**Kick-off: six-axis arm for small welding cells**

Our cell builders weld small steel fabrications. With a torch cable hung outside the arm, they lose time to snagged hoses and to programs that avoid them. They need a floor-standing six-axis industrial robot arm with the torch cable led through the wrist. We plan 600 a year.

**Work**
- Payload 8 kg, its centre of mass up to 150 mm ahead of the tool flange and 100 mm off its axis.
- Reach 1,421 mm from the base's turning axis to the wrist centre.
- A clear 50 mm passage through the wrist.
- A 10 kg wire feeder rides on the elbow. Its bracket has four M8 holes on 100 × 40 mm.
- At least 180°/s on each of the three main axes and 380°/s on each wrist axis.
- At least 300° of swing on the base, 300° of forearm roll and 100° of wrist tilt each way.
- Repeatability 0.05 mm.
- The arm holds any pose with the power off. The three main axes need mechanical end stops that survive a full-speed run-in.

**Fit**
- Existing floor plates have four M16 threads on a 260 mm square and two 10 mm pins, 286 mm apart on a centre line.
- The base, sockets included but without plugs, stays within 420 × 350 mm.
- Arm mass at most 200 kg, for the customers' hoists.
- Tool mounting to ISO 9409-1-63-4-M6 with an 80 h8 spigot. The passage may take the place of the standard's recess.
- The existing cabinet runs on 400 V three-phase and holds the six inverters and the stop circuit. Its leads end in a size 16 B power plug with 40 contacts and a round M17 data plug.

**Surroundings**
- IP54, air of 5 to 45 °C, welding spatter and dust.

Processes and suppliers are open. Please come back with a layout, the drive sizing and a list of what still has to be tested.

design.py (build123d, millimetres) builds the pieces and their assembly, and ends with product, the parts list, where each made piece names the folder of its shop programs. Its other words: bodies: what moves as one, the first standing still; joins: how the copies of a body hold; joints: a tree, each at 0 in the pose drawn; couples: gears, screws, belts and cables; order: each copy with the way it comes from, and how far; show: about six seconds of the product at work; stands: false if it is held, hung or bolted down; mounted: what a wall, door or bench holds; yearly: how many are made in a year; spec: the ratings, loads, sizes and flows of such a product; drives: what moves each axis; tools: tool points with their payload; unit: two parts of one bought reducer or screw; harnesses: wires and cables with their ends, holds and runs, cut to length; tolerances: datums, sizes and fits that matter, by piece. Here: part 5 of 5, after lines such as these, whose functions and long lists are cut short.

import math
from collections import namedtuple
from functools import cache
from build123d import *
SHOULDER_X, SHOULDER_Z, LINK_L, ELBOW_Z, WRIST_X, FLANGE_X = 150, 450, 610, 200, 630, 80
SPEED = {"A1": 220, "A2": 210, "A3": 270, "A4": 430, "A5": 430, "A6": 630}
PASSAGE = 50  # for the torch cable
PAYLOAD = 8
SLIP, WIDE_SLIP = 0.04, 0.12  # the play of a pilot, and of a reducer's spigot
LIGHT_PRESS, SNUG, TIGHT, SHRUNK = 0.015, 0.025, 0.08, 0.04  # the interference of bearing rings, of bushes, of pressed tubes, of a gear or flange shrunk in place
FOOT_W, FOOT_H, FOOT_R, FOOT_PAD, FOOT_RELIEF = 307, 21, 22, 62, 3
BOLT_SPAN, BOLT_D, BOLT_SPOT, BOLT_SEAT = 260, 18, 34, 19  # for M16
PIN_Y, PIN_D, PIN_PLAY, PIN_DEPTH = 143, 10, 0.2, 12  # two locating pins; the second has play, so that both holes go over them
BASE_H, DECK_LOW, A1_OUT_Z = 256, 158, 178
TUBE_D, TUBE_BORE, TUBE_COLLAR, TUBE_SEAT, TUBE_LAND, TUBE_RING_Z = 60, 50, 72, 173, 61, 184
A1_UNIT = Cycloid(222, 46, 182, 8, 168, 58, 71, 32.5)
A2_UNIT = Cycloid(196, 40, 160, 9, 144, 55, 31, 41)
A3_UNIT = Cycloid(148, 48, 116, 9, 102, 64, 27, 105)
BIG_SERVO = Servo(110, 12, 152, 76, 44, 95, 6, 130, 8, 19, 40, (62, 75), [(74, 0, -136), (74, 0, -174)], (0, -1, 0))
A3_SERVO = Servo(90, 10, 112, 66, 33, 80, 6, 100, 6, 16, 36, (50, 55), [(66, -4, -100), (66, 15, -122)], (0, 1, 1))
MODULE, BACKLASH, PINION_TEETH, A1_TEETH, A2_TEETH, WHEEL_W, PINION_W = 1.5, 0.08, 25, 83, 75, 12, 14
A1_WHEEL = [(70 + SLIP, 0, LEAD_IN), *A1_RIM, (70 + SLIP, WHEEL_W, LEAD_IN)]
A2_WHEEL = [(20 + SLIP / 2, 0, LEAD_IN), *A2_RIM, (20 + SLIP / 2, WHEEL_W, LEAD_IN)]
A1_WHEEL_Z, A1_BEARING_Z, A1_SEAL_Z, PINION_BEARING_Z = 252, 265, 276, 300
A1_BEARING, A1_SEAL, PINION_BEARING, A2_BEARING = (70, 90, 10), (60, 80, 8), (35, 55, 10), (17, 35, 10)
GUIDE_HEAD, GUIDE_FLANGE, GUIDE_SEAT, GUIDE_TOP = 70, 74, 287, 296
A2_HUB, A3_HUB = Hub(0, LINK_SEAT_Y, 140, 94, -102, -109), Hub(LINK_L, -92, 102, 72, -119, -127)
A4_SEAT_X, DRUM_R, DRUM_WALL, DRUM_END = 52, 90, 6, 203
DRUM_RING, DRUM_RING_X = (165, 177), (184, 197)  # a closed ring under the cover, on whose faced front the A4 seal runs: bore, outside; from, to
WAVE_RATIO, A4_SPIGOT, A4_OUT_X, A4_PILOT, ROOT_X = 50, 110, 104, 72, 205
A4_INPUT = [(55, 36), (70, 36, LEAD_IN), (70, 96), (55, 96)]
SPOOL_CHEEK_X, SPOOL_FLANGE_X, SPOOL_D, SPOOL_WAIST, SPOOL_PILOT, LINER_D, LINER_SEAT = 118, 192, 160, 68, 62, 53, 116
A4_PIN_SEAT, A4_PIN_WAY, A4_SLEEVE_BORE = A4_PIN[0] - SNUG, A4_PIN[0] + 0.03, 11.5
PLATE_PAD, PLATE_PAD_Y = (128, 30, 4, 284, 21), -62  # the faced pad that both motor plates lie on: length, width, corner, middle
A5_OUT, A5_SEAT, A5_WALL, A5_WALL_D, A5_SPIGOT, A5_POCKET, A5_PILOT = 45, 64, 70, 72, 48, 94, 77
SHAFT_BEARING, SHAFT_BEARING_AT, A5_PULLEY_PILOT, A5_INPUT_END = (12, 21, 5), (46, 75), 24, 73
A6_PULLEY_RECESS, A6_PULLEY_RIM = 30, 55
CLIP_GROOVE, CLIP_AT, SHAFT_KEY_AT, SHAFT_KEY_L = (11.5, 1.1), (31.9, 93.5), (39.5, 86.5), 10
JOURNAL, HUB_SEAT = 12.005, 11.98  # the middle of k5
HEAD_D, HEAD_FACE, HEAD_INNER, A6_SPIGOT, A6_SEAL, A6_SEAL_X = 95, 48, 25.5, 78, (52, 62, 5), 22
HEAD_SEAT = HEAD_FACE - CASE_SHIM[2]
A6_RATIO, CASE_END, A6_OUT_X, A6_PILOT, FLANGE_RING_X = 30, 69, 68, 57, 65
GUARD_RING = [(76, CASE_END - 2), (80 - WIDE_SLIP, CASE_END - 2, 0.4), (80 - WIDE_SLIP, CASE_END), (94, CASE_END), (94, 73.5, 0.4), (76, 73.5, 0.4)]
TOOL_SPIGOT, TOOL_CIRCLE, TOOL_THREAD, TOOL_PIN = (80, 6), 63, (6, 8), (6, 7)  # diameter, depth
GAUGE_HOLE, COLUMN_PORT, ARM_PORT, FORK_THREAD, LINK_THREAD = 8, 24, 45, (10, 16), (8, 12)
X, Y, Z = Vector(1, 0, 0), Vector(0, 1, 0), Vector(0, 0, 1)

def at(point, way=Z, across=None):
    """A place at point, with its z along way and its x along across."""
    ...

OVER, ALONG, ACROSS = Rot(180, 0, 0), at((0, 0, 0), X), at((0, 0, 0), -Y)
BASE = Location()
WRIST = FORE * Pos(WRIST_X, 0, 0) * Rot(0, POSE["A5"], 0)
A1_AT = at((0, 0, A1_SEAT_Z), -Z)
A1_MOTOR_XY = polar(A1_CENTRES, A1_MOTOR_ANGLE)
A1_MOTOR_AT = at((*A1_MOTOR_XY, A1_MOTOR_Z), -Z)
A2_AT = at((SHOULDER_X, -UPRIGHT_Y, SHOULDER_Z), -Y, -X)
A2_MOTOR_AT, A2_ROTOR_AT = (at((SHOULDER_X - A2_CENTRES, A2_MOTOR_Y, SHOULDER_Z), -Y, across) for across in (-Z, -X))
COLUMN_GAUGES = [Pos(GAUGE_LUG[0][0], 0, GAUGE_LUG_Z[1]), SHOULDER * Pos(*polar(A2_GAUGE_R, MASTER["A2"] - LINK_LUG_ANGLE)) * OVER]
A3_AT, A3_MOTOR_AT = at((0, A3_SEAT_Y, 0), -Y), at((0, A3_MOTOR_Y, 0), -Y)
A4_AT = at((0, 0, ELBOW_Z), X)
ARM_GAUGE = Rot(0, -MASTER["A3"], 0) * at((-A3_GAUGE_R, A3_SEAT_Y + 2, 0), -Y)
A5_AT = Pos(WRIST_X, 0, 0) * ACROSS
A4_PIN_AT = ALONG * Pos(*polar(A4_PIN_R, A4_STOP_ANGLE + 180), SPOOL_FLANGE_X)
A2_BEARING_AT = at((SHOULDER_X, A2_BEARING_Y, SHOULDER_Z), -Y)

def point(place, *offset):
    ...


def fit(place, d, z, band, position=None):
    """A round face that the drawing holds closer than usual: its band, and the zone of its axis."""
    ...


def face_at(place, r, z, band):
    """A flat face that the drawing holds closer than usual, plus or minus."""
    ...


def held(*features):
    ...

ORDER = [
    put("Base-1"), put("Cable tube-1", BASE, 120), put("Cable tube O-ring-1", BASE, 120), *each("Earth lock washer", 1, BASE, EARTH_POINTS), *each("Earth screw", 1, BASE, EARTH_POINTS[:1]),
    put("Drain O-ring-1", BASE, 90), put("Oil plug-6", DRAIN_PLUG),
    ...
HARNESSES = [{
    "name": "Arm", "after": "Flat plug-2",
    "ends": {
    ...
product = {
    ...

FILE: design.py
    # Ratings: the motor's torque through the gearing at 70 to 85 %, or what the reducer or the belt bears if that is less.
    # A2's peak is the controller's limit, which spares A1's bearings.
    "drives": [{"joint": joint, "by": [f"{name}-{k}", f"{name} rotor-{k}"], "rated": rated, "peak": peak, "speed": SPEED[joint], "brake": True, **({"with": "A5"} if joint == "A6" else {})}
               for joint, name, k, rated, peak in (("A1", "Main motor", 1, 490, 1220), ("A2", "Main motor", 2, 630, 1300), ("A3", "A3 motor", 1, 265, 800),
                                                   ("A4", "A4 motor", 1, 53, 150), ("A5", "A5 motor", 1, 25, 56), ("A6", "A6 motor", 1, 10, 25))],
    "tools": [{"on": "Tool flange-1", "at": point(WRIST, FLANGE_X, 0, 0), "payload_kg": PAYLOAD}],
    # The seats that set the centres of a pair of gears are held to a zone of 0.05, the two largest to 0.06. A pilot's play comes off its drawn size, so its band lies evenly about that size.
    "tolerances": {
        "Base": held(fit(BASE, TUBE_D, TUBE_SEAT - 8, "H6"), fit(BASE, A1_UNIT.carrier, A1_OUT_Z + 1, "H7"),
                     fit(Pos(0, -PIN_Y, 0), PIN_D, FOOT_RELIEF + 6, "H7", 0.05), fit(Pos(0, PIN_Y, 0), PIN_D + PIN_PLAY, FOOT_RELIEF + 6, "H8", 0.05)),
        "Cable tube": held(fit(BASE, TUBE_D + TIGHT, TUBE_SEAT - 8, "js6"), fit(BASE, TUBE_LAND - WIDE_SLIP, TUBE_RING_Z - 4, "js8"), fit(BASE, TUBE_D, A1_SEAL_Z, "h8")),
        "Column": held(fit(A1_AT, A1_UNIT.spigot, -5, "H7", 0.06), fit(BASE, A1_BEARING[1], A1_BEARING_Z + 5, "H7", 0.05), fit(Pos(*A1_MOTOR_XY), PINION_BEARING[1], PINION_BEARING_Z + 5, "H7", 0.05),
                       fit(BASE, A1_SEAL[1], A1_SEAL_Z + 4, "H8"), fit(BASE, GUIDE_HEAD, GUIDE_SEAT + 4, "H7"),
                       fit(A2_AT, A2_UNIT.spigot, -5, "H7", 0.06), fit(A2_BEARING_AT, A2_BEARING[1], 5, "H7", 0.05), *(fit(place, BIG_SERVO.spigot, 3, "H7", 0.05) for place in (A1_MOTOR_AT, A2_MOTOR_AT)),
                       *(fit(place, GAUGE_HOLE, -6, "H7") for place in COLUMN_GAUGES)),
        "Cable guide": held(fit(BASE, GUIDE_HEAD + TIGHT, GUIDE_SEAT + 4, "js7")),
        "Gauge bush": held(fit(BASE, GAUGE_HOLE + SNUG, -6, "js7")),
        "A1 pinion": held(fit(BASE, PINION_BEARING[0] + LIGHT_PRESS, 78, "js5"), fit(Rot(0, 0, 180), BIG_SERVO.shaft, 14, "H7")),
        "A2 pinion": held(fit(Rot(0, 0, 180), BIG_SERVO.shaft, 14, "H8")),
        "A1 wheel": held(fit(BASE, A1_WHEEL[0][0], WHEEL_W / 2, "js7")),
        "A2 wheel": held(fit(BASE, A2_WHEEL[0][0], WHEEL_W / 2, "js7")),
        "Link arm": held(*(fit(at((hub.x, hub.seat, 0), Y), unit.carrier, 1, "H7") for hub, unit in ((A2_HUB, A2_UNIT), (A3_HUB, A3_UNIT)))),
        "Arm housing": held(fit(A3_AT, A3_UNIT.spigot, -5, "H7", 0.05), fit(A3_MOTOR_AT, A3_SERVO.spigot, 3, "H7", 0.05), fit(A4_AT, A4_SPIGOT, A4_SEAT_X - 4, "H7"), fit(ARM_GAUGE, GAUGE_HOLE, -6, "H7"),
                            {**face_at(A4_AT, sum(DRUM_RING) / 4, DRUM_RING_X[1], 0.1), "ra": 1.6}),
        "A4 pulley": held(fit(BASE, A4_INPUT[1][0], A4_INPUT[1][1] + 1, "H7")),
        "A4 spool": held(fit(BASE, LINER_D, LINER_SEAT - 8, "H6"), fit(BASE, A4_PILOT - SLIP, A4_OUT_X - 2, "js7"), fit(BASE, SPOOL_PILOT - SLIP, ROOT_X + 2, "js7"),
                         fit(ALONG.inverse() * A4_PIN_AT, A4_PIN_SEAT, 6, "H7")),
        "Liner": held(fit(BASE, LINER_D + TIGHT, LINER_SEAT - 8, "js6")),
        "Forearm": held(fit(A5_AT, A5_SPIGOT, A5_SEAT + 2, "H7"), fit(ALONG, SPOOL_PILOT, ROOT_X + 2, "H7"),
                        face_at(A5_AT, A5_POCKET / 2 - 6, A5_SEAT, 0.1), face_at(ACROSS * Pos(*PLATE_PAD[3:]), 0, -PLATE_PAD_Y, 0.1)),
        "A5 pulley": held(fit(BASE, SHAFT_BEARING[1], SHAFT_BEARING_AT[1] + 0.5, "H7", 0.02), fit(BASE, A5_PULLEY_PILOT, A5_INPUT_END - 0.5, "H7", 0.02)),
        "A6 pulley": held(fit(Rot(0, 0, 180), SHAFT_BEARING[0], SHAFT_KEY_AT[1], "H7"), fit(BASE, A6_PULLEY_RECESS, CLIP_AT[1], "H7")),
        "A6 pulley flange": held(fit(BASE, A6_PULLEY_RECESS + SHRUNK, CLIP_AT[1], "js7")),
        "A6 shaft": held(*(fit(BASE, JOURNAL, z + 2.5, "js5") for z in SHAFT_BEARING_AT), fit(Rot(0, 0, 180), HUB_SEAT, SHAFT_KEY_AT[1], "js7")),
        "Wrist head": held(fit(ALONG, A6_SPIGOT, HEAD_FACE - 3, "H7", 0.05), fit(ALONG, A6_SEAL[1], A6_SEAL_X + 2, "H8"), fit(ACROSS * Rot(0, 0, 180), A5_PILOT, A5_OUT - 2, "H7", 0.05),
                           face_at(ALONG, A6_SPIGOT / 2 + 4, HEAD_SEAT, 0.03), face_at(ACROSS * Rot(0, 0, 165), A5_PILOT / 2 + 4, A5_OUT, 0.03)),
        "Guard ring": held(fit(BASE, GUARD_RING[1][0], CASE_END - 0.8, "js8")),
        "Tool flange": held(fit(BASE, TOOL_SPIGOT[0], FLANGE_X - 3, "h8"), fit(BASE, PASSAGE, FLANGE_X - 5, "H7"), fit(BASE, A6_SEAL[0], A6_SEAL_X + 2, "h8"), fit(BASE, A6_PILOT - SLIP, A6_OUT_X - 0.8, "js7"),
                            fit(Pos(0, TOOL_CIRCLE / 2, 0), TOOL_PIN[0], FLANGE_X - 3, "H7", 0.05)),
    },
    "harnesses": HARNESSES,
    "order": ORDER,
    "show": [{"move": {"A1": -70, "A2": 45, "A3": 10, "A4": 40, "A5": 35, "A6": -90}, "seconds": 1.6},
             {"move": {"A1": -20, "A2": 58, "A3": -8, "A4": 70, "A5": 40, "A6": 90}, "seconds": 1.6, "steady": True},
             {"move": {"A1": 25, "A2": 40, "A3": 18, "A4": 10, "A5": 55, "A6": 280}, "seconds": 1.6, "steady": True},
             {"move": {"A1": 0, "A2": 0, "A3": 0, "A4": 0, "A5": 0, "A6": 0}, "seconds": 1.6}],
    "stands": False,
    "mounted": ["Base-1"],
    # The cable guide and its gland close the base from above, and what falls into the column's tub runs out of its front window.
    # Elsewhere IP 54 rests on a bead of sealant under the panel, the hood, the hatch and the covers, and round the cables in their bushes; it is not drawn
    "spec": {"grams": 170000, "volts": 400, "ip": 54, "celsius": [5, 45], "mates": [["Tool flange-1", f"PCD {TOOL_CIRCLE}"], ["Base-1", f"holes {BOLT_SPAN}"]]},
}
